Hand-over note: plate-loaded chest press for a gym chain

The customer runs staffed gyms and wants a chest press that loads with the plates already on the floor. Each arm works on its own, and the hands start wide and come together. We would build 300 a year.

**Use**
- Plates: 450 mm across, 51 mm bore. Each arm takes four 25 kg plates up to 45 mm thick, plus a clip. Another 100 kg a side is stored on the machine.
- Users: up to 150 kg. Members jerk the weight, so count on 1,000 N from each hand.
- Hands: at least 800 mm apart at the start and no more than 250 mm apart when an average man's arms are straight. A tall man's grips must not touch.
- Feel: at mid-stroke, 40 to 70% of the plate weight at the hand. An empty arm starts at under 8 kg.
- Seat: at least 130 mm of height adjustment in steps of 30 mm or less, worked with one hand and no loose parts.
- Duty: 1,000 presses a day for ten years without play in the arms, among chalk, sweat and disinfectant.
- Setting down must not bring metal onto metal. Apart from where it is held and where it lands, a loaded arm at rest stays 20 mm clear of the frame.

**Site**
- Floor space 2,000 x 1,500 mm and height 1,950 mm, with the arms at rest and no plates.
- Free-standing, as the floor may not be drilled.
- No more than 210 kg empty, for upper floors. It goes in through an 800 mm doorway in sections and is put together with hand tools.

**Money and maker**
Works cost should stay under €1,200. The maker is a steel fabrication shop. Its saw and milling machine cannot hold a large bent frame, and there is no budget for injection moulds.

The designer's answer:

**What the hands ask of the arms**

Four 25 kg plates weigh 981 N on each arm. A jerk adds 1,000 N at each grip, so the back pad takes 2,000 N.

A weight stack with cables would be easy to use, but two 100 kg stacks alone nearly fill the 210 kg limit. The plates therefore hang directly on the arms, with no cable to wear.

The pivots could be low or overhead. A low pivot must hold a 450 mm plate off the floor. With the horn at half the grip's radius and starting 45° down, a grip about 840 mm high leaves a radius of about 450 mm. A 600 mm press would then swing the grip through 76°. An overhead pivot at 1,720 mm gives a grip radius of 886 mm, and 46° covers the press.

The horn sits 505 mm from the pivot and starts 45° below level. The hand feels 505 x cos 45° / 886 = 0.40 of the plate weight at the start, 0.53 at mid-stroke and 0.57 when the horn is level.

Each arm swings in an upright plane turned 33° toward the centre. The middle of the grip moves 661 mm forward within that plane, so each hand comes in by 661 x sin 33° = 360 mm. The spacing falls from about 900 to 180 mm. At 20° it would fall by only 450 mm, and the brief needs 550.

**The arm as one weldment**

The arm is a hub, a straight 120 x 60 x 3 mm tube, a 130 mm round boss for the horn, a curved tube of the same section, and a smaller boss with the handle. The curved tube bows 93 mm forward of the straight line between its bosses, away from the sitter's arms. Its worst bending is 1,000 N x 567 mm over 21 cm³, or 27 MPa.

The handle is 25 x 3 mm tube. At the disc where it leaves its boss, 1,000 N at the middle of the grip bends it with 101 N·m and twists it with 104 N·m. Together these make about 130 MPa, so the handle is S355.

**A frame that closes on itself**

The hands push the arms forward and the back pushes the pad rearward. A bent bow joins the tops of both side frames to the top of the seat post, about 600 mm behind the pivots, so these forces meet inside the frame.

If one leg had to manage without the bow, its foot would see at worst 1,000 N x 735 mm + 981 N x 350 mm early in the press, about 1.1 kN·m. Over 25 cm³ that is 43 MPa in 130 x 65 x 3 mm tube. A 6 mm plate in the knee's mitre keeps the wide walls from folding.

With no floor bolts, the rails must reach under the plates. With the horn level, the plates' centre is 631 mm ahead of the machine's origin. The front feet reach 705 mm.

Legs, head beams and the front cross member share the 130 x 65 section. Rails, rear cross member, rear post and bow share 80 x 45. Both have 3 mm walls. The 130 x 65 members are S355 and the others S235.

**Pivots that stay tight**

Plain bushes are cheaper, but their wear shows as play at a grip 886 mm away. Each hub runs on two sealed 6205 ball bearings, 111 mm apart between centres. The plates hang about 191 mm outside the hub's middle, so the outer bearing sees 981/2 + 981 x 191/111 = 2.2 kN downward, and about 3 kN with the hand's share at a tall man's full reach.

Both bearing seats are bored in one pass after the arm is welded. The shaft is clamped between two cheeks, and shims take up the width of the head beam. One circlip stands 0.5 mm off its bearing, so the clamping force never passes through the balls.

**Plates on, plates down**

The horns are chrome-plated 48.3 mm pipe, and the load horns tilt up 4° at rest. Beyond its rubber buffer a load horn has 214 mm of straight length. Four 45 mm plates and a 17 mm spring collar take 197.

At rest the arm lies on a polyurethane buffer 325 mm from the pivot, which carries 981 x 357/325 = 1.1 kN from the plates. The buffer is hard, 90 Shore A, because each millimetre it gives moves the arm's lower end 3 mm toward the leg.

**A seat moved with one hand**

A pull-pin needs one hand for the pin and another for the seat. Here a carriage straddles the sloping post. The sitter's weight presses a 12 mm bar into a toothed rack, and lifting the seat's nose 12° swings it clear. A tension spring behind the post bears most of the seat's weight.

Eight teeth at 25 mm give 175 mm along the post. The rack stands on a welded steel ledge, which takes the sitter's 1.3 kN along the post, so the rack's screws need not carry it.

**Making 300 a year**

- Tubes are sawn, with weld nuts where no spanner reaches inside.
- Plates are laser cut. Hubs, horn bosses and shafts are turned.
- The bow is draw bent. As the shop cannot saw or mill it afterwards, its angled ends are short, heavy stubs, cut separately and spigoted in.
- The rack is milled from acetal bar, which needs no mould.
- Frame weldments are powder coated. Closed hollows are vented for the last weld and the oven.
- Pads are routed plywood, moulded foam and stapled artificial leather.
- Bearings, circlips, shims, the arms' rest buffers, inserts, boss caps and screws are bought.

**Order of assembly**

Bolt both cross members between the rails, then add the side frames, the posts and the bow. Stand the rack on its ledge, put on the carriage and screw on the liner. Fit the rollers, the spring and the pads. On each side, fit the storage horn and the buffer that the arm rests on. Build the arm with its bearings, shaft and cheeks on the bench, and bolt it to the head beam by its cheeks. The load horn, its rubber buffer and collar, and the grip go on last.

**Check against the brief**

- Size at rest: met, 1,800 x 1,320 x 1,753 mm within 2,000 x 1,500 x 1,950 mm. Loaded plates rise to about 2.0 m at a tall man's full reach.
- Mass: met as drawn, 185 of 210 kg, which leaves 25 kg for the missing stops and dampers.
- Doorway and hand tools: met. The bolted sections are nearly flat and go through on edge: the thickest, an arm, is about 310 mm across, and the doorway 800 mm.
- Free-standing: met for the plates' weight. On the arms, its centre stays 74 mm behind the feet's front edge. Stored plates hang about 50 mm outside the feet, but even on one side only, 981 N x 0.05 m is little against the machine's own 1,815 N x 0.70 m.
- Four plates and a clip: met, with 17 mm to spare. Thicker rubber plates will not all fit.
- Stored plates: the horn has 247 mm for 180 mm of plates, so they fit. Strength as below.
- Strength: to be tested. The sums above are low for a single load, but the welds and foot joints depend on how much the bow carries. The handle's 130 MPa lies at a weld that sees 3.65 million presses, so its fatigue has to be worked out before release, and the tube made thicker if it falls short. The seat's strength under 150 kg also has to be worked out.
- Hand spacing: met at the start, 900 mm against at least 800. It ends at 180 mm against at most 250, but where arms come straight is to be tried with users. A tall man's grips should end about 25 mm apart, but they can go on and touch, so that need is missed.
- Feel: met, 0.53 at mid-stroke against 0.40 to 0.70. Empty start is estimated at 5 kg, to be weighed.
- Seat: range and steps met, 152 mm of height (at least 130) in 22 mm steps (at most 30). No loose parts: met, as the bar is welded to the carriage. One-hand effort is estimated at 60 N, to be tested. A catch that always finds its tooth is missed, as below.
- Ten years: the bearings meet it on paper for pushes along the arm's path. (14/3)³ gives about 100 million turns, against about one million. Sideways pushes and weld fatigue are to be tested, as are seals, coatings and pads against chalk, sweat and disinfectant.
- Quiet setting down: met for an arm that is lowered, as the steel striker lands on polyurethane. Missed for a loaded arm dropped from full reach, which can strike the leg, and for an arm lifted right over, which lands steel on steel on the head beam's tail until the forward stops are added.
- Clearance: about 30 mm unloaded. The loaded 25 mm is to be tested.
- Cost: not costed, which has to be done against the €1,200 before release. Shared tube sections, the milled rack and the lack of cables serve it.

The model still lacks the forward stops, the dampers and the reshaped bar and teeth called for below. Weak spots, accepted only where nothing is called for before release:
- The grips can touch just past a tall man's reach. Before release, each arm needs a rubber-faced stop that ends its swing short of that, with room left for fingers, and withstands a 1,000 N jerk. Its place and stiffness have to be worked out. At 100 mm from the pivot it would carry 1,000 N x 886/100 = 8.9 kN, and each millimetre that both stops gave would bring the grips 6 mm closer.
- The 33° convergence is steep.
- The hand path is long, 711 mm over 46°.
- The buffer is for setting down, not for 100 kg dropped from full reach. A tired user will drop it, and in the 30 / 3 = 10 mm that the buffer can give before the arm strikes the leg, the plates' 981 N x 0.42 m = 0.41 kJ would mean 41 kN, so before release each arm needs a damper that brakes the plates' fall and its own ahead of the buffer. Its place, stroke and force have to be worked out, and it must not hold back the press.
- A dirty rack may hold the catch on a ramp, short of its tooth, and the seat could then drop under the sitter. Even on a clean rack the round bar can balance on a crest, so before release bar and teeth must be reshaped until the catch always slides into a tooth, and tested with chalk.
- The carriage plates and liner are too long for the tumbler, so their edges are brushed by hand.

design.py (build123d, millimetres) builds the pieces and their assembly, and ends with product, the parts list, where each made piece names the folder of its shop programs. Part 1 of 2:

FILE: design.py
"""Plate-loaded wide chest press: two independent arms that converge, and a seat on a ratchet."""
from collections import namedtuple
from math import cos, radians, sin, sqrt, tan

from build123d import *


Cut = namedtuple("Cut", "w h length start end", defaults=(0, 0))  # box tube along X, w along Y, and its two mitres
Pipe = namedtuple("Pipe", "d wall length")  # round tube along Z
Pad = namedtuple("Pad", "length front rear front_rise rear_rise corner")  # along X; widths and bulges of its two ends
ON_BASE = (Align.CENTER, Align.CENTER, Align.MIN)
HANGING = (Align.CENTER, Align.CENTER, Align.MAX)
BOTH = (1, -1)  # right, left


def polar(length, angle):
    return Vector(length * cos(radians(angle)), length * sin(radians(angle)))


def lay(point, angle):
    """A frame in an upright plane, at (rearward, up): X rises at the angle, Z points across to the right."""
    (y, z, _), (c, s, _) = Vector(point), polar(1, angle)
    return Location(Plane((0, y, z), x_dir=(0, c, s), z_dir=(1, 0, 0)))


def spot(point, outward):
    return Location(Plane(point, z_dir=outward))


def grid(x, y):
    return list(dict.fromkeys((i * x, j * y) for i in BOTH for j in BOTH))


# Stock
WALL, TUBE_R = 3, 6
WIDE, DEEP = 130, 65  # front cross member, legs and head beams
SLIM_W, SLIM_H = 80, 45  # rails, rear cross member, rear post and bow
CAP_T, THIN, PLATE, THICK, PLATE_R = 3, 6, 8, 10, 8
M6_HOLE, M8_HOLE, M10_HOLE, VENT, WELD_BEVEL = 6.6, 9, 11, 6, 2
WELD_NUT = Pipe(18, 4, 15)  # M10; a jig holds it flush in the wall, and its weld is dressed
WASHER = {8: (8.4, 16, 1.6), 10: (10.5, 20, 2), 16: (17, 30, 3)}  # bore, outside, thickness

# Base
FOOT = (80, 32, 4)
RAIL_X, RAIL_FRONT, END_SLOPE = 682.5, -705, 17
RAIL = Cut(SLIM_W, SLIM_H, 1290, END_SLOPE, -END_SLOPE)
BASE_Z = FOOT[2] + SLIM_W / 2
SPAN = RAIL_X - SLIM_H / 2 - PLATE  # centre to the cross members' end plates
DECK_Z = BASE_Z + DEEP / 2 + PLATE
FRONT_END_PLATE, FRONT_END_BOLTS = (210, 74), grid(88, 18)
REAR_END_PLATE, REAR_END_BOLTS = (146, 70), grid(57, 0)
LEG_FOOT_PLATE, LEG_FOOT_BOLTS = (250, 128), grid(103, 45)
SEAT_FOOT_PLATE, POST_PLATE, POST_BOLTS = (170, 90), (170, 62), grid(65, 0)
REAR_Y = 440

# Side frames: each stands in an upright plane that converges on the centre
CONVERGE, SIDE_OFFSET = 33, 512
LEG_FOOT, LEG_RISE, UPPER_RISE, BEAM_RISE = Vector(100, DECK_Z), 60, 111, 48
KNEE_MITRE = (UPPER_RISE - LEG_RISE) / 2
KNEE_PLATE = (DEEP / cos(radians(KNEE_MITRE)), WIDE)  # lies in the mitre, and keeps the wide walls from folding
LOWER_LENGTH, KNEE_SET = 752, THIN / 2 / cos(radians(KNEE_MITRE))
LOWER_LEG = Cut(DEEP, WIDE, LOWER_LENGTH - KNEE_SET, LEG_RISE - 90, -KNEE_MITRE)
KNEE = LEG_FOOT + polar(LOWER_LENGTH, LEG_RISE)
PIVOT, PIVOT_LIFT = Vector(200, 1720), 111
BEAM_POINT = PIVOT + polar(PIVOT_LIFT, BEAM_RISE - 90)  # on the beam's axis, under the pivot
UPPER_LENGTH = ((BEAM_POINT - KNEE).dot(polar(1, BEAM_RISE + 90)) - DEEP / 2) / sin(radians(UPPER_RISE - BEAM_RISE))
UPPER_LEG = Cut(DEEP, WIDE, UPPER_LENGTH - KNEE_SET, KNEE_MITRE, UPPER_RISE - BEAM_RISE - 90)
BEAM_NOSE, BEAM_TAIL = -400, 45
HEAD_BEAM = Cut(DEEP, WIDE, BEAM_TAIL - BEAM_NOSE, -END_SLOPE)
BEAM_VENT_AT = -180  # opens into the upper leg
CHEEK_AT, CHEEK_LENGTH, CHEEK_WAIST = -40, 176, (-68, 57)
CHEEK_BOLTS = [(CHEEK_AT + x, y) for x, y in grid(67, 17)]
BOW_PLATE, BOW_BOLTS = (150, 120), grid(45, 46)
BOW_SLEEVE, CHEEK_SLEEVE = Pipe(16, 2.5, DEEP), Pipe(16, 2.5, WIDE)  # keep the screws from crushing the head beam
STAND, STAND_AT = Cut(50, 30, 90), -325
BUFFER_D, BUFFER_H, BUFFER_PLATE, BUFFER_STUD = 50, 30, 2.5, 25  # hard, so that a loaded arm stays 25 mm off the knee
STORE_AT, STORE_PLATE, STORE_BOLTS = 388, (165, 65), grid(62, 0)


def side(s):
    return Rot(0, 0, -s * CONVERGE) * Pos(s * SIDE_OFFSET, 0, 0)


def beam(s):
    return side(s) * lay(BEAM_POINT, BEAM_RISE)


# Front cross member: its wings run under the middle of the legs' feet
SWEEP, MIDDLE_HALF = 13, 285
LEG_X, LEG_Y, _ = (side(1) * lay(LEG_FOOT, 0)).position
FRONT_Y = LEG_Y + (LEG_X - MIDDLE_HALF) * tan(radians(SWEEP))
FRONT_END_Y = FRONT_Y - (SPAN - MIDDLE_HALF) * tan(radians(SWEEP))
LEG_ON_WING = (LEG_X - MIDDLE_HALF) / cos(radians(SWEEP))
FRONT_MIDDLE = Cut(WIDE, DEEP, 2 * MIDDLE_HALF, -SWEEP / 2, SWEEP / 2)
WING = Cut(WIDE, DEEP, (SPAN - MIDDLE_HALF) / cos(radians(SWEEP)), -SWEEP / 2, -SWEEP)
REAR_CROSS = Cut(SLIM_W, SLIM_H, 2 * SPAN)

# Posts and bow
POST_FOOT, POST_RISE, POST_DEEP = Vector(-135, DECK_Z), 60, 50
BOW_SLOPE, BOW_HALF, BOW_R, BOW_LEG = 32, 578, 150, 590
# Neither saw nor mill takes the bent bow: its mitres are on stubs, whose spigots line up and back a flush weld
STUB_WALL, SPIGOT, SPIGOT_PLAY = 5, 20, 0.4
SEAT_POST = Cut(POST_DEEP, SLIM_W, 1280, POST_RISE - 90, POST_RISE + BOW_SLOPE - 90)
POST_TOP = POST_FOOT + polar(SEAT_POST.length, POST_RISE)
REAR_FOOT = Vector(REAR_Y, BASE_Z + SLIM_H / 2 + PLATE)
REAR_LENGTH = ((POST_FOOT - REAR_FOOT).dot(polar(1, POST_RISE + 90)) - POST_DEEP / 2) / cos(radians(POST_RISE))
REAR_POST = Cut(SLIM_H, SLIM_W, REAR_LENGTH, 0, -POST_RISE)
POST_CAP = Pos(0, POST_TOP.X, POST_TOP.Y) * Rot(-BOW_SLOPE, 0, 0)
BOW = POST_CAP * Pos(0, 0, PLATE + SLIM_W / 2)

# Arms
ARM_W, ARM_DEEP, ARM_LENGTH, ARM_FALL = 120, 60, 505, 45
PRESS, SWING = 46, 217  # the user's reach ends the press (52 for a tall man); lifted right over, the arm lies on the head beam's tail
HUB, BOSS, END_BOSS = Pipe(65, 8, 126), Pipe(130, 5, 150), Pipe(75, 4, 126)
BOSS_R, DISC_PLAY = 3, 0.4
BOSS_POINT = PIVOT - polar(ARM_LENGTH, ARM_FALL)
CURVE_FALL, CURVE_LEAD, CURVE_R, CURVE_HALF = 50, 153, 800, 19  # fall of the chord; half of the bend
CURVE_CHORD = 2 * (polar(CURVE_LEAD, CURVE_HALF).X + polar(CURVE_R, CURVE_HALF).Y)
HUB_SET, BOSS_SET, END_SET = (sqrt(p.d ** 2 - (ARM_DEEP - 2 * WALL) ** 2) / 2 for p in (HUB, BOSS, END_BOSS))  # a coped end to its boss's centre
ARM_TUBE = Cut(ARM_DEEP, ARM_W, ARM_LENGTH - HUB_SET - BOSS_SET)
STRIKER = (100, 106)  # carries the buffer's blow into the arm's side walls
HANDLE_D, HANDLE_LEAD, HANDLE_R, HANDLE_BEND, HANDLE_RUN, HANDLE_RISE = 25, 122, 50, 60, 186, 127
HANDLE_TURN = Vector(HANDLE_LEAD, HANDLE_R) + polar(HANDLE_R, HANDLE_BEND - 90)
HANDLE_TIP = HANDLE_TURN + polar(HANDLE_RUN, HANDLE_BEND)
GRIP, GRIP_CAP_H, GRIP_CAP_R, GRIP_STEM = Pipe(32, 4.1, 150), 14, 4, (18.6, 20)  # the grip is stretched 1.2 mm over the handle

# Pivot, on two sealed 6205 ball bearings (25 x 52 x 15)
BEARING_D, BEARING_W, BEARING_SEAT, SEAT_LEAD = 52, 15, 51.98, 1  # seat N7, bored right through
BEARING_SPAN = HUB.length - 2 * BEARING_W
CIRCLIP_D, CIRCLIP_T, CIRCLIP_SLOT = 55, 2, 2.15  # DIN 472 for a bore of 52
CIRCLIPS_AT = (BEARING_W, BEARING_W + 0.5)  # the second bearing stops on the shaft's shoulder, short of its circlip
SHIM = Pipe(35, 5, 1)  # DIN 988; picked from 0.1 to 1 mm, so that the cheeks stand as far apart as the head beam is wide
BUSH_H, BUSH_D, BUSH_BORE, BUSH_REACH = 14, 32, 25.03, WIDE / 2 + THIN - HUB.length / 2 - SHIM.length
SHAFT_D, SHAFT_SHOULDER, SHAFT_LENGTH, SHAFT_THREAD, SHAFT_TAP = 24.98, 32, 164, 12, 28
COVER_H, COVER_R, COVER_HOLE, COVER_SINK = 14, 8, 13, 27

# Horns: 48.3 mm pipe for weight plates with the 51 mm Olympic bore
HORN_D, HORN_WALL, HORN_TILT = 48.3, 3.7, 4
LOAD_HORN, STORE_HORN, STORE_SINK = Pipe(HORN_D, HORN_WALL, 327), Pipe(HORN_D, HORN_WALL, 277), 3
NOSE_H, NOSE_R, NOSE_STEM, PLUG_D, PLUG_H, PLUG_BEVEL, HORN_THREAD = 16, 14, 15, 40.5, 30, 3, 16
SOCKET_D, SOCKET_LENGTH, SOCKET_BORE, SOCKET_DEPTH, SOCKET_FLOOR, SOCKET_BACK, SOCKET_HOLE = 70, 157, 49, 90, 15, 40, 17.5
CAP_SEAT, CAP_SEAT_DEPTH = 64, 20  # takes a ribbed plug for 70 x 3 tube
HORN_BUFFER = Pipe(72, 12.6, 23)  # stretched 1.5 mm over the horn
WIRE, COIL_R, COIL_WRAP, COIL_PITCH, COIL_PRELOAD = 4, 26.1, 1050, 4.5, 20  # wound so many degrees tighter than it sits
CLIP_BEND, CLIP_R, CLIP_CROSS, CLIP_LEG, CLIP_TAIL = 75, 8, 16, 22, 14

# Seat adjustment: X runs up the post from its foot, Y forward from its front face
RACK_W, RACK_WALL, RACK_FROM, RACK_TO, RACK_FLANGE, RACK_CHANNEL = 96, 6, 66, 366, 8.5, 81
PITCH, TEETH, TOOTH_H, RAMP, STOP_TOOTH_H, FIRST_SEAT = 25, 8, 11, 33, 28, 110  # each ramp runs up to a crest
LEDGE, LEDGE_AT, LEDGE_POCKET = (10, 10, 50), 80, (11, 74, 11)  # the rack stands on it; the pocket's depth, width and corner
TIES, TIE_SLEEVE, TIE_SINK = (92, 336), Pipe(12, 2.5, POST_DEEP), 13.5  # the screws clamp liner, sleeve and insert, and no plastic
INSERT, INSERT_HOLE, INSERT_DEPTH = Pipe(12, 3, 15), 9.5, 20  # M6, with a coarse thread that cuts its way
LINER_FROM, LINER_LENGTH, LINER_W, LINER_DEEP, LINER_R, EAR = 52, 360, 95, 29, 7.5, (16, 16)  # its ears close the slots at the top
CATCH_D, ROLLER_D, AXLE_D, AXLE_THREAD, AXLE_TAP = 12, 28, 16, 8, 18
SEAT_DOWN, SEAT_UP, SEAT_TILT, SEAT_TILT_END = 3 * PITCH, 4 * PITCH + 5, 12, 13  # the catch is clear at the first tilt
AXLE = Vector(283, -POST_DEEP - THIN - ROLLER_D / 2)
# Carriage, measured from its axle
CARRIAGE_GAP, SEAT_SLOPE, SEAT_NOSE = RACK_W + 1, 10, Vector(-64, 410)
ROLLER = Pipe(ROLLER_D, (ROLLER_D - AXLE_D - 0.5) / 2, (RACK_W - CAP_T) / 2)  # one each side of the spring's link
CATCH = Vector(FIRST_SEAT + SEAT_DOWN, RACK_WALL + CATCH_D / 2) - AXLE
CATCH_LENGTH = CARRIAGE_GAP + 2 * THIN  # the bar passes through both plates and is welded from outside, ground flush
GUIDE_PIN, GUIDE_ROLLER, GUIDE_THREAD = Pipe(10, 2, 7.5), Pipe(18, 3.9, 7), 6
GUIDE = Vector(-33, (LINER_DEEP - THIN - POST_DEEP - RACK_FLANGE) / 2 - AXLE.Y)  # rolls in the slot between rack and liner
EAR_AT = (AXLE + GUIDE).X + SEAT_UP + GUIDE_ROLLER.d / 2
SEAT_LOWEST = -SEAT_DOWN - ((CATCH - GUIDE).rotate(Axis.Z, -SEAT_TILT) - CATCH + GUIDE).X  # the tipped catch meets the tall tooth
TILT_PIN_D, TILT_ROLLER, E_CLIP = 12, Pipe(20, 3.85, 92), (10, 20, 1.2)  # DIN 6799: groove, outside, thickness
TILT_PIN = GUIDE + Vector(-72, (ROLLER_D - TILT_ROLLER.d) / 2 - GUIDE.Y).rotate(Axis.Z, SEAT_TILT_END)  # its roller meets the liner, and ends the tilt
E_CLIP_AT, E_CLIP_SLOT = CARRIAGE_GAP / 2 - 2, 1.3
SEAT_EDGE = SEAT_NOSE + polar(345, SEAT_SLOPE - 90)
CARRIAGE = [(26, -23, 14), (26, 40, 14), (SEAT_EDGE.X, SEAT_EDGE.Y, 14), (SEAT_NOSE.X, SEAT_NOSE.Y, 6),
            (-82, SEAT_NOSE.Y, 12), (-113, 245, 900), (-113, -23, 20)]  # corners and their radii
# A tension spring behind the post bears most of the seat's weight and tips the catch into the teeth
SPRING, SPRING_COILS, SPRING_FREE = Pipe(23, 2.2, 580), 115, 292  # 0.23 N/mm, wound with 15 N of tension: 60 N at the top, 100 N at the bottom
LINK_D, LINK_LENGTH, HOOK_EYE, HOOK_HOLE, HOOK_SET = 24, 26, 17.6, 8, 2.8  # a hook's wire lies that far off its hole's centre
SPRING_FROM = AXLE + (LINK_LENGTH, 0)
LUG_NOSE, LUG_FOOT, LUG_H = 12, 30, -AXLE.Y - POST_DEEP
SEAT_PLATE, SEAT_PLATE_AT, SEAT_PAD_AT = (250, 190), 130, 90  # back from the nose
SEAT_PLATE_BOLTS = grid(105, 75)
SEAT_BOLTS = [(x + SEAT_PLATE_AT - SEAT_PAD_AT, y) for x, y in SEAT_PLATE_BOLTS]

# Pads
BOARD_T, FOAM_T, SKIN = 15, 58, 1.2
PAD_R, SEAM_R, BAND_R, PANEL_IN, PANEL_R = 12, 2.5, 2, 5, 7
TURN_IN, REBATE, BACKING_IN, STAPLE_IN, STAPLE_PITCH = 18, 19, 4, 11, 50  # from the board's edge
SEAT_PAD, SEAT_SEAM = Pad(410, 360, 340, 40, 50, 35), -60
BACK_PAD, BACK_AT, BACK_SEAMS = Pad(788, 290, 290, 36, 36, 28), 899, (77, 269)
BACK_PLATE, BACK_PLATE_BOLTS, BACK_PLATES = (60, 200), grid(0, 80), (-270, 270)
BACK_BOLTS = [(x, y) for x in BACK_PLATES for _, y in BACK_PLATE_BOLTS]
PAD_LIFT, TEE_HOLE = PLATE + SKIN, 10

# Holes in the tubes, each in its own piece
FRONT_MIDDLE_NUTS = [spot((MIDDLE_HALF + x, POST_FOOT.X - FRONT_Y, DEEP / 2), (0, 0, 1)) for x, _ in POST_BOLTS]
REAR_CROSS_NUTS = [spot((SPAN + x, 0, SLIM_H / 2), (0, 0, 1)) for x, _ in POST_BOLTS]
BOW_NUTS = [spot((x, 0, -SLIM_W / 2), (0, 0, -1)) for x, _ in POST_BOLTS]
STAND_NUTS = [spot((STAND.length / 2, 0, STAND.h / 2), (0, 0, 1))]
TIE_HOLES = [spot((x, -POST_DEEP / 2, 0), (0, -1, 0)) for x in TIES]
CHEEK_HOLES = [spot((x - BEAM_NOSE, y, WIDE / 2), (0, 0, 1)) for x, y in CHEEK_BOLTS]
BOW_HOLES = [spot((CHEEK_AT + x - BEAM_NOSE, DEEP / 2, z), (0, 1, 0)) for x, z in BOW_BOLTS]
BEAM_VENTS = [spot((BEAM_VENT_AT - BEAM_NOSE, -DEEP / 2, 0), (0, -1, 0))]
HUB_ENDS = [Pos(0, 0, HUB.length), Rot(180, 0, 0)]
ARM_VENTS = [spot((40, ARM_DEEP / 2, 0), (0, 1, 0))]
BOSS_VENTS = [spot(polar(BOSS.d / 2, a) + (0, 0, BOSS.length / 2), polar(1, a)) for a in (ARM_FALL, -CURVE_FALL - CURVE_HALF)]
END_BOSS_VENTS = [spot((-END_BOSS.d / 2, 0, END_BOSS.length / 2), (-1, 0, 0))]
LINER_HOLES = [spot((x - LINER_FROM, 0, 0), (0, 0, -1)) for x in TIES]


def rail_nuts(s):
    bolts = [(FRONT_END_Y + y, z) for y, z in FRONT_END_BOLTS] + [(REAR_Y + y, z) for y, z in REAR_END_BOLTS]
    return [spot((y - RAIL_FRONT, z, -s * SLIM_H / 2), (0, 0, -s)) for y, z in bolts]


def wing_nuts(s):
    return [spot((LEG_ON_WING + x, y, s * DEEP / 2), (0, 0, s)) for x, y in LEG_FOOT_BOLTS]


def both_ends(places, sleeve):
    return [end for p in places for end in (p, p * Pos(0, 0, -sleeve.length) * Rot(180, 0, 0))]


def leg_nuts(s):
    return [spot((STORE_AT + x, 0, s * WIDE / 2), (0, 0, s)) for x, _ in STORE_BOLTS]


def bow_end(s):
    """The underside of a bow plate, in the bow's own frame."""
    return BOW.inverse() * beam(s) * Pos(CHEEK_AT, -DEEP / 2 - THICK) * Rot(-90, 0, 0)


def stub(s):
    return Pos(s * BOW_HALF, -BOW_LEG) * Rot(90, 0, 0)


def stub_end(s):
    return Plane(stub(s).inverse() * bow_end(s))


# Features that many pieces share
def box_section(plane, w, h, wall=WALL):
    with BuildSketch(plane) as section:
        RectangleRounded(w, h, TUBE_R)
        RectangleRounded(w - 2 * wall, h - 2 * wall, TUBE_R - wall, mode=Mode.SUBTRACT)
    return section.sketch


def nut_seats(places):
    with Locations(*places):
        CounterSinkHole(WELD_NUT.d / 2, WELD_NUT.d / 2 + WELD_BEVEL, 2 * WALL, 90)


def sleeve_seats(places, sleeve):
    """Bevelled in both walls, for a weld that is dressed flush."""
    with Locations(*both_ends(places, sleeve)):
        CounterSinkHole(sleeve.d / 2, sleeve.d / 2 + WELD_BEVEL, 2 * WALL, 90)


def drill(places, d, depth=None):
    with Locations(*places):
        Hole(d / 2, depth)


def tube(cut, nuts=()):
    with BuildPart() as part:
        extrude(box_section(Plane.YZ.offset(-cut.w), cut.w, cut.h), cut.length + 2 * cut.w, dir=(1, 0, 0))
        split(bisect_by=Plane((0, 0, 0), z_dir=polar(1, -cut.start)), keep=Keep.TOP)
        split(bisect_by=Plane((cut.length, 0, 0), z_dir=polar(1, -cut.end)), keep=Keep.BOTTOM)
        if nuts:
            nut_seats(nuts)
    return part.part


def pipe(size):
    with BuildPart() as part:
        Cylinder(size.d / 2, size.length, align=ON_BASE)
        Hole(size.d / 2 - size.wall)
    return part.part


def plate(size, thickness=PLATE, bolts=(), hole=M10_HOLE, centre_hole=0, corner=PLATE_R):
    with BuildPart() as part:
        with BuildSketch():
            RectangleRounded(*size, corner)
            if bolts:
                with Locations(*bolts):
                    Circle(hole / 2, mode=Mode.SUBTRACT)
            if centre_hole:
                Circle(centre_hole / 2, mode=Mode.SUBTRACT)
        extrude(amount=thickness)
    return part.part


def end_cap(cut):
    """Closes a tube's first end, 1 mm inside its outline for a corner weld."""
    return plate((cut.w / cos(radians(cut.start)) - 2, cut.h - 2), CAP_T, corner=TUBE_R - 1)


def disc(ring, hole=0, off_centre=0):
    with BuildPart() as part:
        Cylinder((ring.d - DISC_PLAY) / 2 - ring.wall, THIN, align=HANGING)
        if hole:
            drill([(0, off_centre)], hole)
    return part.part


def round_corner(sketch, point, radius):
    fillet(sketch.vertices().sort_by_distance((point[0], point[1], 0))[0], radius)


def rim(part, end=-1):
    """The outer edge of a round piece's top (or, with 0, bottom) face."""
    return part.faces().sort_by(Axis.Z)[end].outer_wire().edges()


# Base
def make_right_rail():
    return tube(RAIL, rail_nuts(1))


def make_left_rail():
    return tube(RAIL, rail_nuts(-1))


def make_rail_cap():
    return end_cap(RAIL)


def make_foot():
    return plate(FOOT[:2], FOOT[2])


def make_front_middle():
    return tube(FRONT_MIDDLE, FRONT_MIDDLE_NUTS)


def make_right_wing():
    return tube(WING, wing_nuts(1))


def make_left_wing():
    return tube(WING, wing_nuts(-1))


def make_front_end_plate():
    return plate(FRONT_END_PLATE, bolts=FRONT_END_BOLTS)


def make_rear_cross():
    return tube(REAR_CROSS, REAR_CROSS_NUTS)


def make_rear_end_plate():
    return plate(REAR_END_PLATE, bolts=REAR_END_BOLTS)


# Side frames
def make_leg_foot():
    return plate(LEG_FOOT_PLATE, bolts=LEG_FOOT_BOLTS)


def make_right_lower_leg():
    return tube(LOWER_LEG, leg_nuts(1))


def make_left_lower_leg():
    return tube(LOWER_LEG, leg_nuts(-1))

def make_knee_plate():
    return plate(KNEE_PLATE, THIN, centre_hole=M10_HOLE, corner=TUBE_R)


def make_upper_leg():
    return tube(UPPER_LEG)


def make_head_beam():
    with BuildPart() as part:
        add(tube(HEAD_BEAM))
        sleeve_seats(CHEEK_HOLES, CHEEK_SLEEVE)
        sleeve_seats(BOW_HOLES, BOW_SLEEVE)
        drill(BEAM_VENTS, VENT, 2 * WALL)
    return part.part


def make_bow_sleeve():
    return pipe(BOW_SLEEVE)


def make_cheek_sleeve():
    return pipe(CHEEK_SLEEVE)


def make_beam_nose_cap():
    return end_cap(HEAD_BEAM)


def make_beam_tail_cap():
    return end_cap(HEAD_BEAM._replace(start=0))


def make_buffer_stand():
    return tube(STAND, STAND_NUTS)

def make_cheek():
    front, rear, eye = CHEEK_AT - CHEEK_LENGTH / 2, CHEEK_AT + CHEEK_LENGTH / 2, Vector(0, PIVOT_LIFT)
    corners = [(*CHEEK_WAIST, 60), (front, DEEP / 2, PLATE_R), (front, -DEEP / 2, PLATE_R), (rear, -DEEP / 2, PLATE_R), (rear, 14, 60)]
    ear = [eye + polar(HUB.d / 2, a) for a in (9, 90, 150)]
    with BuildPart() as part:
        with BuildSketch() as sketch:
            with BuildLine():
                Polyline(ear[2], *[c[:2] for c in corners], ear[0])
                ThreePointArc(*ear)
            make_face()
            for corner in corners:
                round_corner(sketch, corner, corner[2])
        extrude(amount=THIN, dir=(0, 0, 1))
        drill(CHEEK_BOLTS, M10_HOLE)
        drill([eye], BUSH_D + 0.3)
    return part.part


# Posts and bow
def make_seat_post():
    with BuildPart() as part:
        add(tube(SEAT_POST))
        sleeve_seats(TIE_HOLES, TIE_SLEEVE)
    return part.part


def make_tie_sleeve():
    return pipe(TIE_SLEEVE)


def make_ledge():
    with BuildPart() as part:
        Box(*LEDGE, align=(Align.MAX, Align.MIN, Align.MIN))
    return part.part


def make_spring_lug():
    with BuildPart() as part:
        with BuildSketch() as sketch:
            SlotCenterToCenter(LUG_NOSE, HOOK_EYE)
            with Locations((LUG_NOSE / 2, -HOOK_EYE / 2)):
                Rectangle(LUG_FOOT, LUG_H + HOOK_EYE / 2, align=(Align.MIN, Align.MIN))
            round_corner(sketch, (LUG_NOSE / 2 + LUG_FOOT, -HOOK_EYE / 2), 20)
            with Locations((HOOK_SET - LUG_NOSE / 2, 0)):
                Circle(HOOK_HOLE / 2, mode=Mode.SUBTRACT)
        extrude(amount=CAP_T)
    return part.part


def make_rear_post():
    return tube(REAR_POST)


def make_seat_foot():
    return plate(SEAT_FOOT_PLATE, bolts=POST_BOLTS)


def make_post_plate():
    return plate(POST_PLATE, bolts=POST_BOLTS, centre_hole=M10_HOLE)


def make_back_plate():
    return plate(BACK_PLATE, bolts=BACK_PLATE_BOLTS, hole=M8_HOLE)


def make_bow():
    with BuildPart() as part:
        with BuildLine() as path:
            FilletPolyline((BOW_HALF, -BOW_LEG), (BOW_HALF, 0), (-BOW_HALF, 0), (-BOW_HALF, -BOW_LEG), radius=BOW_R)
        sweep(box_section(Plane((BOW_HALF, -BOW_LEG, 0), x_dir=(1, 0, 0), z_dir=(0, 1, 0)), SLIM_H, SLIM_W), path.line)
        nut_seats(BOW_NUTS)
    return part.part


def bow_stub(s):
    with BuildPart() as part:
        extrude(box_section(Plane.XY, SLIM_H, SLIM_W, STUB_WALL), 2 * SLIM_W, dir=(0, 0, 1))
        chamfer(rim(part, 0), WELD_BEVEL)
        split(bisect_by=stub_end(s), keep=Keep.BOTTOM)
        with BuildSketch():
            add(box_section(Plane.XY, SLIM_H, SLIM_W, STUB_WALL))
            add(box_section(Plane.XY, SLIM_H, SLIM_W, WALL + SPIGOT_PLAY), mode=Mode.SUBTRACT)
        extrude(amount=SPIGOT, dir=(0, 0, -1))
    return part.part


def make_right_bow_stub():
    return bow_stub(1)


def make_left_bow_stub():
    return bow_stub(-1)


def make_bow_plate():
    return plate(BOW_PLATE, THICK, BOW_BOLTS, 10)  # tapped M10


# Arms
def make_hub():
    with BuildPart() as part:
        Cylinder(HUB.d / 2, HUB.length, align=ON_BASE)
        chamfer(rim(part) + rim(part, 0), 0.5)
        with Locations(*HUB_ENDS):
            CounterSinkHole(BEARING_SEAT / 2, BEARING_SEAT / 2 + SEAT_LEAD, counter_sink_angle=60)
        with Locations(*[end * up(-depth) for end, depth in zip(HUB_ENDS, CIRCLIPS_AT)]):
            Cylinder(CIRCLIP_D / 2, CIRCLIP_SLOT, align=HANGING, mode=Mode.SUBTRACT)
    return part.part


def make_striker():
    return plate(STRIKER, THIN)


def make_arm_tube():
    with BuildPart() as part:
        add(tube(ARM_TUBE))
        drill([(-HUB_SET, 0)], HUB.d)
        drill([(ARM_TUBE.length + BOSS_SET, 0)], BOSS.d)
        drill(ARM_VENTS, VENT, 2 * WALL)
    return part.part


def make_boss():
    with BuildPart() as part:
        add(pipe(BOSS))
        fillet(rim(part) + rim(part, 0), BOSS_R)
        drill(BOSS_VENTS, VENT, 2 * BOSS.wall)
    return part.part


def make_boss_disc():
    return disc(BOSS, SOCKET_D + 0.7, (BOSS.length - THIN) / 2 * tan(radians(HORN_TILT)))


def make_horn_socket():
    with BuildPart() as part:
        Cylinder(SOCKET_D / 2, SOCKET_LENGTH, align=ON_BASE)
        drill([(0, 0, SOCKET_LENGTH)], SOCKET_BORE, SOCKET_DEPTH)
        Hole(SOCKET_BACK / 2, SOCKET_LENGTH - SOCKET_DEPTH - SOCKET_FLOOR)
        Hole(CAP_SEAT / 2, CAP_SEAT_DEPTH)
        Hole(SOCKET_HOLE / 2)
    return part.part


def make_curved_tube():
    with BuildPart() as part:
        with BuildLine() as path:
            lead = Line(polar(BOSS_SET, -CURVE_HALF), polar(CURVE_LEAD, -CURVE_HALF))
            arc = JernArc(lead @ 1, lead % 1, CURVE_R, 2 * CURVE_HALF)
            Line(arc @ 1, arc @ 1 + polar(CURVE_LEAD - END_SET, CURVE_HALF))
        sweep(box_section(Plane(lead @ 0, x_dir=polar(1, 90 - CURVE_HALF), z_dir=lead % 0), ARM_DEEP, ARM_W), path.line)
        Hole(BOSS.d / 2)
        drill([(CURVE_CHORD, 0)], END_BOSS.d)
    return part.part


def make_end_boss():
    with BuildPart() as part:
        add(pipe(END_BOSS))
        drill(END_BOSS_VENTS, VENT, 2 * END_BOSS.wall)
    return part.part


def make_end_disc():
    return disc(END_BOSS)


def make_handle_disc():
    return disc(END_BOSS, HANDLE_D + DISC_PLAY)


def make_handle():
    with BuildPart() as part:
        with BuildLine():
            Line((0, 0), (HANDLE_LEAD, 0))
            JernArc((HANDLE_LEAD, 0), (1, 0), HANDLE_R, HANDLE_BEND)
            Line(HANDLE_TURN, HANDLE_TIP)
        with BuildSketch(Plane.YZ):
            Circle(HANDLE_D / 2)
            Circle(HANDLE_D / 2 - WALL, mode=Mode.SUBTRACT)
        sweep()
    return part.part


def make_grip():
    return pipe(GRIP)


def make_grip_cap():
    with BuildPart() as part:
        Cylinder(GRIP.d / 2, GRIP_CAP_H, align=ON_BASE)
        fillet(rim(part), GRIP_CAP_R)
        Cylinder(GRIP_STEM[0] / 2, GRIP_STEM[1], align=HANGING)
        chamfer(rim(part, 0), 1)
    return part.part


# Pivots
def make_pivot_bush():
    with BuildPart() as part:
        Cylinder(HUB.d / 2, BUSH_H, align=ON_BASE)
        Cylinder(BUSH_D / 2, BUSH_REACH, align=HANGING)
        chamfer(rim(part) + rim(part, 0), 0.5)
        Hole(BUSH_BORE / 2)
    return part.part


def make_shaft():
    with BuildPart() as part:
        Cylinder(SHAFT_D / 2, SHAFT_LENGTH)
        chamfer(rim(part) + rim(part, 0), 1)
        Cylinder(SHAFT_SHOULDER / 2, BEARING_SPAN)
        drill([(0, 0, e * SHAFT_LENGTH / 2) for e in BOTH], SHAFT_THREAD, SHAFT_TAP)
    return part.part


def make_end_cover():
    with BuildPart() as part:
        Cylinder(HUB.d / 2, COVER_H, align=ON_BASE)
        fillet(rim(part), COVER_R)
        with Locations((0, 0, COVER_H)):
            CounterSinkHole(COVER_HOLE / 2, COVER_SINK / 2, counter_sink_angle=90)
    return part.part


# Horns
def make_load_horn():
    return pipe(LOAD_HORN)


def make_storage_horn():
    return pipe(STORE_HORN)


def make_storage_plate():
    return plate(STORE_PLATE, THICK, STORE_BOLTS, centre_hole=HORN_D + DISC_PLAY)


def make_horn_nose():
    with BuildPart() as part:
        Cylinder(HORN_D / 2, NOSE_H, align=ON_BASE)
        fillet(rim(part), NOSE_R)
        Cylinder(PLUG_D / 2, NOSE_STEM, align=HANGING)
        chamfer(rim(part, 0), 1)
    return part.part


def make_horn_plug():
    with BuildPart() as part:
        Cylinder(PLUG_D / 2, PLUG_H, align=HANGING)
        chamfer(rim(part), PLUG_BEVEL)
        Hole(HORN_THREAD / 2)
    return part.part


def make_horn_buffer():
    return pipe(HORN_BUFFER)


def collar_leg():
    """From the coil's start, across the other leg, down to a finger loop."""
    with BuildLine() as leg:
        start = polar(COIL_R, -CLIP_BEND)
        cross = Line(start, start - polar(CLIP_CROSS, 90 - CLIP_BEND))
        knee = JernArc(cross @ 1, cross % 1, CLIP_R, CLIP_BEND)
        shank = Line(knee @ 1, knee @ 1 + knee % 1 * CLIP_LEG)
        loop = JernArc(shank @ 1, shank % 1, CLIP_R, -180)
        Line(loop @ 1, loop @ 1 + loop % 1 * CLIP_TAIL)
    return leg.wire()


def make_spring_collar():
    """The legs cross, so that squeezing them opens the coil."""
    height, leg = COIL_PITCH * COIL_WRAP / 360, collar_leg()
    coil = Rot(0, 0, -CLIP_BEND) * Helix(COIL_PITCH, height, COIL_R)
    with BuildPart() as part:
        with BuildSketch(Plane(leg @ 0, z_dir=leg % 0)) as wire:
            Circle(WIRE / 2)
        first = sweep(path=leg)
        sweep(wire.sketch, coil, is_frenet=True)
        add(Pos(0, 0, height) * Rot(0, 180, 0) * first)
    return part.part


# Seat adjustment
def make_rack():
    top, r = RACK_WALL + TOOTH_H, CATCH_D / 2
    root = polar(r, RAMP - 90)
    ramp_end = root + polar((TOOTH_H - r - root.Y) / sin(radians(RAMP)), RAMP)
    with BuildPart() as part:
        with BuildSketch():
            Polygon((RACK_FROM, -RACK_FLANGE), (RACK_TO, -RACK_FLANGE), (RACK_TO, top), (FIRST_SEAT - r, top),
                    (FIRST_SEAT - r, STOP_TOOTH_H), (RACK_FROM, STOP_TOOTH_H), align=None)
            with Locations(*[(FIRST_SEAT + i * PITCH, RACK_WALL + r) for i in range(TEETH)]):
                Circle(r, mode=Mode.SUBTRACT)
                Polygon((-r, 0), root, ramp_end, (-r, ramp_end.Y), align=None, mode=Mode.SUBTRACT)
        extrude(amount=RACK_W / 2, both=True)
        Box(2 * RACK_TO, RACK_FLANGE, RACK_CHANNEL, align=(Align.CENTER, Align.MAX, Align.CENTER), mode=Mode.SUBTRACT)
        with BuildSketch(Plane.XZ):
            RectangleRounded(2 * LEDGE_AT, *LEDGE_POCKET[1:])
        extrude(amount=-LEDGE_POCKET[0], mode=Mode.SUBTRACT)
        drill([spot((x, 0, 0), (0, -1, 0)) for x in TIES], INSERT_HOLE, INSERT_DEPTH)
    return part.part


def liner_flank():
    x0, x1, top = EAR_AT - LINER_FROM, EAR_AT - LINER_FROM + EAR[0], LINER_DEEP + EAR[1]
    with BuildSketch() as sketch:
        Polygon((0, 0), (LINER_LENGTH, 0), (LINER_LENGTH, LINER_DEEP), (x1, LINER_DEEP), (x1, top), (x0, top), (x0, LINER_DEEP), (0, LINER_DEEP), align=None)
        fillet([v for v in sketch.vertices() if v.Y > 0], 3)
    return sketch.sketch


def make_liner():
    with BuildPart() as part:
        with BuildSketch(Plane.YZ):
            with Locations((0, LINER_W)):
                RectangleRounded(LINER_W, 2 * LINER_W, LINER_R + THIN)
                RectangleRounded(LINER_W - 2 * THIN, 2 * (LINER_W - THIN), LINER_R, mode=Mode.SUBTRACT)
        extrude(amount=LINER_LENGTH)
        extrude(Plane.XZ * liner_flank(), LINER_W, both=True, mode=Mode.INTERSECT)
        with Locations(*LINER_HOLES):
            CounterSinkHole(M6_HOLE / 2, TIE_SINK / 2, counter_sink_angle=90)
    return part.part


def make_carriage_plate():
    with BuildPart() as part:
        with BuildSketch() as sketch:
            Polygon(*[c[:2] for c in CARRIAGE], align=None)
            for corner in CARRIAGE:
                round_corner(sketch, corner, corner[2])
        extrude(amount=THIN, dir=(0, 0, 1))
        Hole(M8_HOLE / 2)
        drill([CATCH], CATCH_D + 0.2)
        drill([TILT_PIN], TILT_PIN_D + 0.4)
        drill([GUIDE], GUIDE_THREAD + 0.2)
    return part.part


def make_seat_plate():
    return plate(SEAT_PLATE, bolts=SEAT_PLATE_BOLTS, hole=M8_HOLE)


def make_catch_bar():
    with BuildPart() as part:
        Cylinder(CATCH_D / 2, CATCH_LENGTH, align=ON_BASE)
    return part.part


def make_axle():
    with BuildPart() as part:
        Cylinder(AXLE_D / 2, CARRIAGE_GAP, align=ON_BASE)
        chamfer(rim(part) + rim(part, 0), 0.5)
        drill([(0, 0, 0), (0, 0, CARRIAGE_GAP)], AXLE_THREAD, AXLE_TAP)
    return part.part


def make_roller():
    return pipe(ROLLER)


def make_guide_pin():
    return pipe(GUIDE_PIN)  # tapped M6


def make_guide_roller():
    return pipe(GUIDE_ROLLER)


def make_tilt_pin():
    with BuildPart() as part:
        Cylinder(TILT_PIN_D / 2, CATCH_LENGTH)
        chamfer(rim(part) + rim(part, 0), 0.5)
        add([outward(e, E_CLIP_AT) * pipe(Pipe(E_CLIP[1], (E_CLIP[1] - E_CLIP[0]) / 2, E_CLIP_SLOT)) for e in BOTH], mode=Mode.SUBTRACT)
    return part.part


def make_tilt_roller():
    return pipe(TILT_ROLLER)


def make_spring_link():
    with BuildPart() as part:
        with BuildSketch():
            Circle(LINK_D / 2)
            SlotCenterPoint((LINK_LENGTH / 2, 0), (LINK_LENGTH, 0), HOOK_EYE)
            Circle((AXLE_D + 0.3) / 2, mode=Mode.SUBTRACT)
            with Locations((LINK_LENGTH - HOOK_SET, 0)):
                Circle(HOOK_HOLE / 2, mode=Mode.SUBTRACT)
        extrude(amount=CAP_T)
    return part.part


def make_seat_spring():
    """Its hooks, which go through the link and the lug, are not drawn"""
    return pipe(SPRING)


# Pads: z = 0 is the back of the board
def pad_outline(pad, grow=0):
    x0, x1 = pad.front_rise - pad.length / 2, pad.length / 2 - pad.rear_rise
    with BuildSketch() as sketch:
        with BuildLine():
            front = ThreePointArc((x0, pad.front / 2), (-pad.length / 2, 0), (x0, -pad.front / 2))
            rear = ThreePointArc((x1, -pad.rear / 2), (pad.length / 2, 0), (x1, pad.rear / 2))
            Line(front @ 1, rear @ 0)
            Line(rear @ 1, front @ 0)
        make_face()
        fillet(sketch.vertices(), pad.corner)
        if grow:
            offset(amount=grow)
    return sketch.sketch


def cushion(pad, grow, bottom):
    """The side band, and the top panel that rises from the seam round it."""
    top = BOARD_T + FOAM_T + grow
    seam = top - PAD_R + BAND_R
    with BuildPart() as part:
        for inset, height, radius in ((0, seam, BAND_R), (PANEL_IN, top, PANEL_R)):
            extrude(Pos(0, 0, bottom) * pad_outline(pad, grow - inset), height - bottom, dir=(0, 0, 1))
            fillet(rim(part), radius + grow)
        fillet(part.faces().filter_by(Plane.XY).sort_by(Axis.Z)[1].inner_wires()[0].edges(), SEAM_R - grow)
    return part.part


def seat_cushion(grow=0, bottom=0):
    """Three upright seams join the side panels."""
    half = pad_outline(SEAT_PAD, SKIN).intersect(Axis((SEAT_SEAM, 0, 0), (0, 1, 0))).edge().length / 2
    with BuildPart() as part:
        add(cushion(SEAT_PAD, grow, bottom))
        drill([(-SEAT_PAD.length / 2 - SKIN, 0), (SEAT_SEAM, half), (SEAT_SEAM, -half)], 2 * (SEAM_R + SKIN - grow))
    return part.part

def back_cushion(grow=0, bottom=0):
    """Two cross seams part the back, shoulder and head panels."""
    half, top = BACK_PAD.front / 2 + SKIN, BOARD_T + FOAM_T + SKIN
    with BuildPart() as part:
        add(cushion(BACK_PAD, grow, bottom))
        for x in BACK_SEAMS:
            with BuildLine(Plane.YZ.offset(x)) as path:
                FilletPolyline((half, -top), (half, top), (-half, top), (-half, -top), radius=PAD_R + SKIN)
            with BuildSketch(Plane((x, half, -top))):
                Circle(SEAM_R + SKIN - grow)
            sweep(path=path.line, mode=Mode.SUBTRACT)
    return part.part


def board(shape, pad, bolts):
    """Rebated at the back for the cover's edge, and notched for its seams."""
    with BuildPart() as part:
        add(shape(bottom=SKIN))
        split(bisect_by=Plane.XY.offset(BOARD_T), keep=Keep.BOTTOM)
        extrude(pad_outline(pad, -REBATE), SKIN, dir=(0, 0, 1))
        drill(bolts, TEE_HOLE)
    return part.part


def cover(shape, pad):
    """Its edge is turned under the board."""
    with BuildPart() as part:
        add(shape(SKIN))
        add(shape(bottom=SKIN), mode=Mode.SUBTRACT)
        extrude(pad_outline(pad, -TURN_IN), 2 * SKIN, both=True, mode=Mode.SUBTRACT)
    return part.part


def staples(pad):
    """Through the backing and the cover's edge, into the board."""
    row = pad_outline(pad, -STAPLE_IN).wire()
    count = int(row.length / STAPLE_PITCH) + 1
    return [Location(Plane(row @ (n / count) - (0, 0, SKIN), x_dir=row % (n / count), z_dir=(0, 0, -1))) for n in range(count)]


def backing(pad, bolts):
    """Hides the cover's edge on the back of the board"""
    with BuildPart() as part:
        extrude(pad_outline(pad, -BACKING_IN), SKIN, dir=(0, 0, -1))
        drill(bolts, TEE_HOLE)
    return part.part


def make_seat_board():
    return board(seat_cushion, SEAT_PAD, SEAT_BOLTS)


def make_seat_foam():
    return seat_cushion(bottom=BOARD_T)


def make_seat_cover():
    return cover(seat_cushion, SEAT_PAD)

def make_seat_backing():
    return backing(SEAT_PAD, SEAT_BOLTS)


def make_back_board():
    return board(back_cushion, BACK_PAD, BACK_BOLTS)


def make_back_foam():
    return back_cushion(bottom=BOARD_T)


def make_back_cover():
    return cover(back_cushion, BACK_PAD)


def make_back_backing():
    return backing(BACK_PAD, BACK_BOLTS)


# Bought parts
def screw(d, length, head, height, key, edge):
    with BuildPart() as part:
        Cylinder(head / 2, height, align=ON_BASE)
        fillet(rim(part), edge)
        with BuildSketch(Plane.XY.offset(height)):
            RegularPolygon(key / 2, 6, major_radius=False)
        extrude(amount=-0.55 * height, mode=Mode.SUBTRACT)
        Cylinder(d / 2, length, align=HANGING)
    return part.part


def make_cap_screw(d, length):
    return screw(d, length, *{8: (13, 8, 6), 10: (16, 10, 8), 16: (24, 16, 14)}[d], d / 10)


def make_button_screw(d, length):
    return screw(d, length, *{6: (10.5, 3.3, 4, 2.7), 8: (14, 4.4, 5, 3.7)}[d])


def make_countersunk_screw(d, length):
    head, key = {6: (13.44, 4), 12: (26.9, 8)}[d]
    with BuildPart() as part:
        Cone(d / 2, head / 2, (head - d) / 2, align=HANGING)
        Cylinder(d / 2, length, align=HANGING)
        with BuildSketch():
            RegularPolygon(key / 2, 6, major_radius=False)
        extrude(amount=-0.375 * d, mode=Mode.SUBTRACT)
    return part.part


def make_bow_screw():
    with BuildPart() as part:  # a hexagon head, which a spanner reaches under the hub
        with BuildSketch():
            RegularPolygon(8, 6, major_radius=False)
        extrude(amount=6.4)
        Cylinder(5, 80, align=HANGING)
    return part.part


def make_washer(d):
    bore, outside, thickness = WASHER[d]
    return pipe(Pipe(outside, (outside - bore) / 2, thickness))


def make_lock_nut():
    with BuildPart() as part:
        with BuildSketch():
            RegularPolygon(8, 6, major_radius=False)
        extrude(amount=8.4)
        Cylinder(7.5, 11.4, align=ON_BASE)
        Hole(5)
    return part.part


def make_outer_ring():
    with BuildPart() as part:  # with the balls, and the seals, which lie back from its faces
        add(pipe(Pipe(BEARING_D, 8.9, BEARING_W)))
        drill([(0, 0, 0), (0, 0, BEARING_W)], 46, 0.5)
    return part.part


def open_ring(bore, outside, thickness, gap):
    with BuildPart() as part:  # a circlip or E-clip without its lugs
        add(pipe(Pipe(outside, (outside - bore) / 2, thickness)))
        Box(gap, outside, thickness, align=(Align.CENTER, Align.MIN, Align.MIN), mode=Mode.SUBTRACT)
    return part.part


def make_staple():
    crown, leg, wire, width = 12.8, 10, 0.65, 0.95
    with BuildPart() as part:
        with BuildSketch(Plane.XZ):
            with Locations((0, wire)):
                Rectangle(crown, leg, align=(Align.CENTER, Align.MAX))
            Rectangle(crown - 2 * wire, leg, align=(Align.CENTER, Align.MAX), mode=Mode.SUBTRACT)
        extrude(amount=width / 2, both=True)
    return part.part


def make_tee_nut():
    with BuildPart() as part:  # its four prongs, which bite into the board, are left out
        Cylinder(11, 1.5, align=ON_BASE)
        Cylinder(4.9, 9.5, align=HANGING)
        Hole(4)
    return part.part


def make_boss_cap():
    with BuildPart() as part:  # its ribs are wider, and fold back in the bore
        Cylinder(SOCKET_D / 2, 5, align=ON_BASE)
        fillet(rim(part), 2)
        Cylinder(CAP_SEAT / 2 - 1.2, 17, align=HANGING)
        with Locations(*[up(-3.7 * n) for n in (1, 2, 3, 4)]):
            Cylinder(CAP_SEAT / 2, 0.9, align=ON_BASE)
        Cylinder(CAP_SEAT / 2 - 2.8, 17, align=HANGING, mode=Mode.SUBTRACT)
    return part.part


def make_buffer_stud():
    with BuildPart() as part:
        Cylinder(BUFFER_D / 2, BUFFER_PLATE, align=ON_BASE)
        Cylinder(5, BUFFER_STUD, align=HANGING)
    return part.part


def make_buffer_rubber():
    with BuildPart() as part:
        Cylinder(BUFFER_D / 2, BUFFER_H - BUFFER_PLATE, align=ON_BASE)
        fillet(rim(part), 5)
    return part.part


# Frames of the sub-assemblies
def up(z):
    return Pos(0, 0, z)


def outward(s, distance=0):
    """Turns Z to the outside of side s, and goes that far along it."""
    return Rot(0, 90 - 90 * s, 0) * up(distance)


def rail(s):
    return Pos(s * RAIL_X, 0, 0) * lay((RAIL_FRONT, BASE_Z), 0)


def wing(s):
    return Pos(0, 0, BASE_Z) * outward(s) * Pos(MIDDLE_HALF, FRONT_Y) * Rot(0, 0, -SWEEP)


def lower_leg(s):
    return side(s) * lay(LEG_FOOT, LEG_RISE)


def cap_on(x, mitre, way):
    """On a tube's end at x, with Z pointing out of the tube."""
    return Pos(x, 0) * Rot(0, 0, 90 - mitre) * Rot(90 * way, 0, 0)


def pivot(s):
    return side(s) * lay(PIVOT, 180 + ARM_FALL)


def boss(s):
    return side(s) * lay(BOSS_POINT, 0)


def socket(s):
    return boss(s) * outward(s) * Rot(-HORN_TILT, 0, 0) * up(-SOCKET_LENGTH / 2)


def curve(s):
    return side(s) * lay(BOSS_POINT, -CURVE_FALL)


def end_boss(s):
    return curve(s) * Pos(CURVE_CHORD, 0) * Rot(0, 0, CURVE_HALF)


def handle(s):
    return curve(s) * Pos(CURVE_CHORD, 0) * Rot(0, 0, CURVE_FALL + HANDLE_RISE - 90) * outward(s, END_BOSS.length / 2 - THIN) * Rot(0, 90, 0)


def handle_tip(s):
    return handle(s) * spot(HANDLE_TIP, polar(1, HANDLE_BEND))


def storage(s):
    return lower_leg(s) * Pos(STORE_AT, 0) * outward(s, WIDE / 2)


def stand(s):
    return beam(s) * Pos(STAND_AT, (DEEP + STAND.h) / 2) * Rot(-90, 0, 0) * Rot(0, 0, 90) * Pos(-STAND.length / 2, 0)


post = lay(POST_FOOT, POST_RISE)
post_face = post * Pos(0, POST_DEEP / 2)
carriage = post_face * Pos(AXLE)
seat = carriage * Pos(SEAT_NOSE + polar(SEAT_PAD_AT, SEAT_SLOPE - 90)) * Rot(0, 0, SEAT_SLOPE - 90) * Rot(-90, 0, 0) * up(PAD_LIFT)
back = post_face * Pos(BACK_AT, PAD_LIFT) * Rot(-90, 0, 0)

if __name__ == "__main__":
    places = {}

    def copies(name, piece, *where):
        places[name] = list(where)
        return [place * piece for place in where]

    def pair(name, piece, where):
        """The right side's copies, then the left side's."""
        return copies(name, piece, *[p for s in BOTH for p in (where(s) if isinstance(where(s), list) else [where(s)])])

    middle, rear = Pos(-MIDDLE_HALF, FRONT_Y, BASE_Z), Pos(-SPAN, REAR_Y, BASE_Z)
    tapped = [("Right rail-1", rail(1), rail_nuts(1)), ("Left rail-1", rail(-1), rail_nuts(-1)),
              ("Front middle-1", middle, FRONT_MIDDLE_NUTS), ("Rear cross-1", rear, REAR_CROSS_NUTS),
              ("Right wing-1", wing(1), wing_nuts(1)), ("Left wing-1", wing(-1), wing_nuts(-1)), ("Bow-1", BOW, BOW_NUTS),
              ("Right lower leg-1", lower_leg(1), leg_nuts(1)), ("Left lower leg-1", lower_leg(-1), leg_nuts(-1)),
              ("Buffer stand-1", stand(1), STAND_NUTS), ("Buffer stand-2", stand(-1), STAND_NUTS)]
    nut_in = [name for name, _, holes in tapped for _ in holes]
    nuts = [place * hole for _, place, holes in tapped for hole in holes]
    frame_bolts, buffers = [p * up(THICK if "lower leg" in name else PLATE) for name, p in zip(nut_in, nuts[:-2])], nuts[-2:]
    bow_bolts = [beam(s) * Pos(BEAM_NOSE, 0) * hole for s in BOTH for hole in BOW_HOLES]
    cheek_bolts, cheek_nuts = ([beam(s) * Pos(x, y) * outward(way * s, WIDE / 2 + THIN) for s in BOTH for x, y in CHEEK_BOLTS] for way in BOTH)
    pad_holes = [seat * Pos(x, y) for x, y in SEAT_BOLTS] + [back * Pos(x, y) for x, y in BACK_BOLTS]
    pad_bolts = [p * outward(-1, PAD_LIFT) for p in pad_holes]
    ties, pad_staples = [post * hole for hole in TIE_HOLES], [[frame * p for p in staples(pad)] for frame, pad in ((seat, SEAT_PAD), (back, BACK_PAD))]
    spring, guide = post_face * Pos(SPRING_FROM), (carriage * Pos(GUIDE)).position
    horn_root, bush_at = SOCKET_LENGTH - SOCKET_DEPTH, WIDE / 2 + THIN

    assembly = Compound(children=[
        *copies("Right rail", make_right_rail(), rail(1)),  # Right rail
        *copies("Left rail", make_left_rail(), rail(-1)),  # Left rail
        *pair("Rail cap", make_rail_cap(), lambda s: [rail(s) * cap_on(0, RAIL.start, -1), rail(s) * cap_on(RAIL.length, RAIL.end, 1)]),  # Rail cap
        *pair("Foot", make_foot(), lambda s: [rail(s) * Pos(x, -SLIM_W / 2) * Rot(90, 0, 0) for x in (FOOT[0] / 2, RAIL.length - FOOT[0] / 2)]),  # Foot
        *copies("Front middle", make_front_middle(), middle),  # Front middle
        *copies("Right wing", make_right_wing(), wing(1)),  # Right wing
        *copies("Left wing", make_left_wing(), wing(-1)),  # Left wing
        *pair("Front end plate", make_front_end_plate(), lambda s: lay((FRONT_END_Y, BASE_Z), 0) * outward(s, SPAN)),  # Front end plate
        *copies("Rear cross", make_rear_cross(), rear),  # Rear cross
        *pair("Rear end plate", make_rear_end_plate(), lambda s: lay((REAR_Y, BASE_Z), 0) * outward(s, SPAN)),  # Rear end plate
        *pair("Leg foot", make_leg_foot(), lambda s: wing(s) * Pos(LEG_ON_WING, 0) * outward(s, DEEP / 2)),  # Leg foot
        *copies("Right lower leg", make_right_lower_leg(), lower_leg(1)),  # Right lower leg
        *copies("Left lower leg", make_left_lower_leg(), lower_leg(-1)),  # Left lower leg
        *pair("Knee plate", make_knee_plate(), lambda s: side(s) * lay(KNEE, LEG_RISE) * cap_on(0, -KNEE_MITRE, 1) * up(-THIN / 2)),  # Knee plate
        *pair("Upper leg", make_upper_leg(), lambda s: side(s) * lay(KNEE, UPPER_RISE) * Pos(KNEE_SET, 0)),  # Upper leg
        *pair("Head beam", make_head_beam(), lambda s: beam(s) * Pos(BEAM_NOSE, 0)),  # Head beam
        *copies("Bow sleeve", make_bow_sleeve(), *[p * up(-DEEP) for p in bow_bolts]),  # Bow sleeve
        *copies("Cheek sleeve", make_cheek_sleeve(), *[p * up(-WIDE - THIN) for p in cheek_bolts]),  # Cheek sleeve
        *pair("Beam nose cap", make_beam_nose_cap(), lambda s: beam(s) * cap_on(BEAM_NOSE, HEAD_BEAM.start, -1)),  # Beam nose cap
        *pair("Beam tail cap", make_beam_tail_cap(), lambda s: beam(s) * cap_on(BEAM_TAIL, 0, 1)),  # Beam tail cap
        *pair("Buffer stand", make_buffer_stand(), stand),  # Buffer stand
        *pair("Cheek", make_cheek(), lambda s: [beam(s) * up(WIDE / 2), beam(s) * up(-bush_at)]),  # Cheek
        *copies("Seat post", make_seat_post(), post),  # Seat post
        *copies("Tie sleeve", make_tie_sleeve(), *[p * up(-POST_DEEP) for p in ties]),  # Tie sleeve
        *copies("Ledge", make_ledge(), post_face * Pos(LEDGE_AT, 0, -LEDGE[2] / 2)),  # Ledge
        *copies("Spring lug", make_spring_lug(), spring * Pos(SPRING.length + LUG_NOSE / 2, 0, -CAP_T / 2)),  # Spring lug
        *copies("Rear post", make_rear_post(), lay(REAR_FOOT, 90)),  # Rear post
        *copies("Seat foot", make_seat_foot(), Pos(0, POST_FOOT.X, DECK_Z - PLATE)),  # Seat foot
        *copies("Post plate", make_post_plate(), Pos(0, REAR_Y, REAR_FOOT.Y) * outward(-1), POST_CAP),  # Post plate
        *copies("Back plate", make_back_plate(), *[back * Pos(x, 0, -PAD_LIFT) for x in BACK_PLATES]),  # Back plate
        *copies("Bow", make_bow(), BOW),  # Bow
        *copies("Right bow stub", make_right_bow_stub(), BOW * stub(1)),  # Right bow stub
        *copies("Left bow stub", make_left_bow_stub(), BOW * stub(-1)),  # Left bow stub
        *pair("Bow plate", make_bow_plate(), lambda s: BOW * bow_end(s)),  # Bow plate
        *pair("Hub", make_hub(), lambda s: pivot(s) * up(-HUB.length / 2)),  # Hub
        *pair("Arm tube", make_arm_tube(), lambda s: pivot(s) * Pos(HUB_SET, 0)),  # Arm tube
        *pair("Striker", make_striker(), lambda s: pivot(s) * Pos(-STAND_AT, ARM_DEEP / 2) * Rot(-90, 0, 0)),  # Striker
        *pair("Boss", make_boss(), lambda s: boss(s) * up(-BOSS.length / 2)),  # Boss
        *pair("Boss disc", make_boss_disc(), lambda s: [boss(s) * outward(s) * Rot(a, 0, 0) * up(BOSS.length / 2) for a in (0, 180)]),  # Boss disc
        *pair("Horn socket", make_horn_socket(), socket),  # Horn socket
        *pair("Curved tube", make_curved_tube(), curve),  # Curved tube
        *pair("End boss", make_end_boss(), lambda s: end_boss(s) * up(-END_BOSS.length / 2)),  # End boss
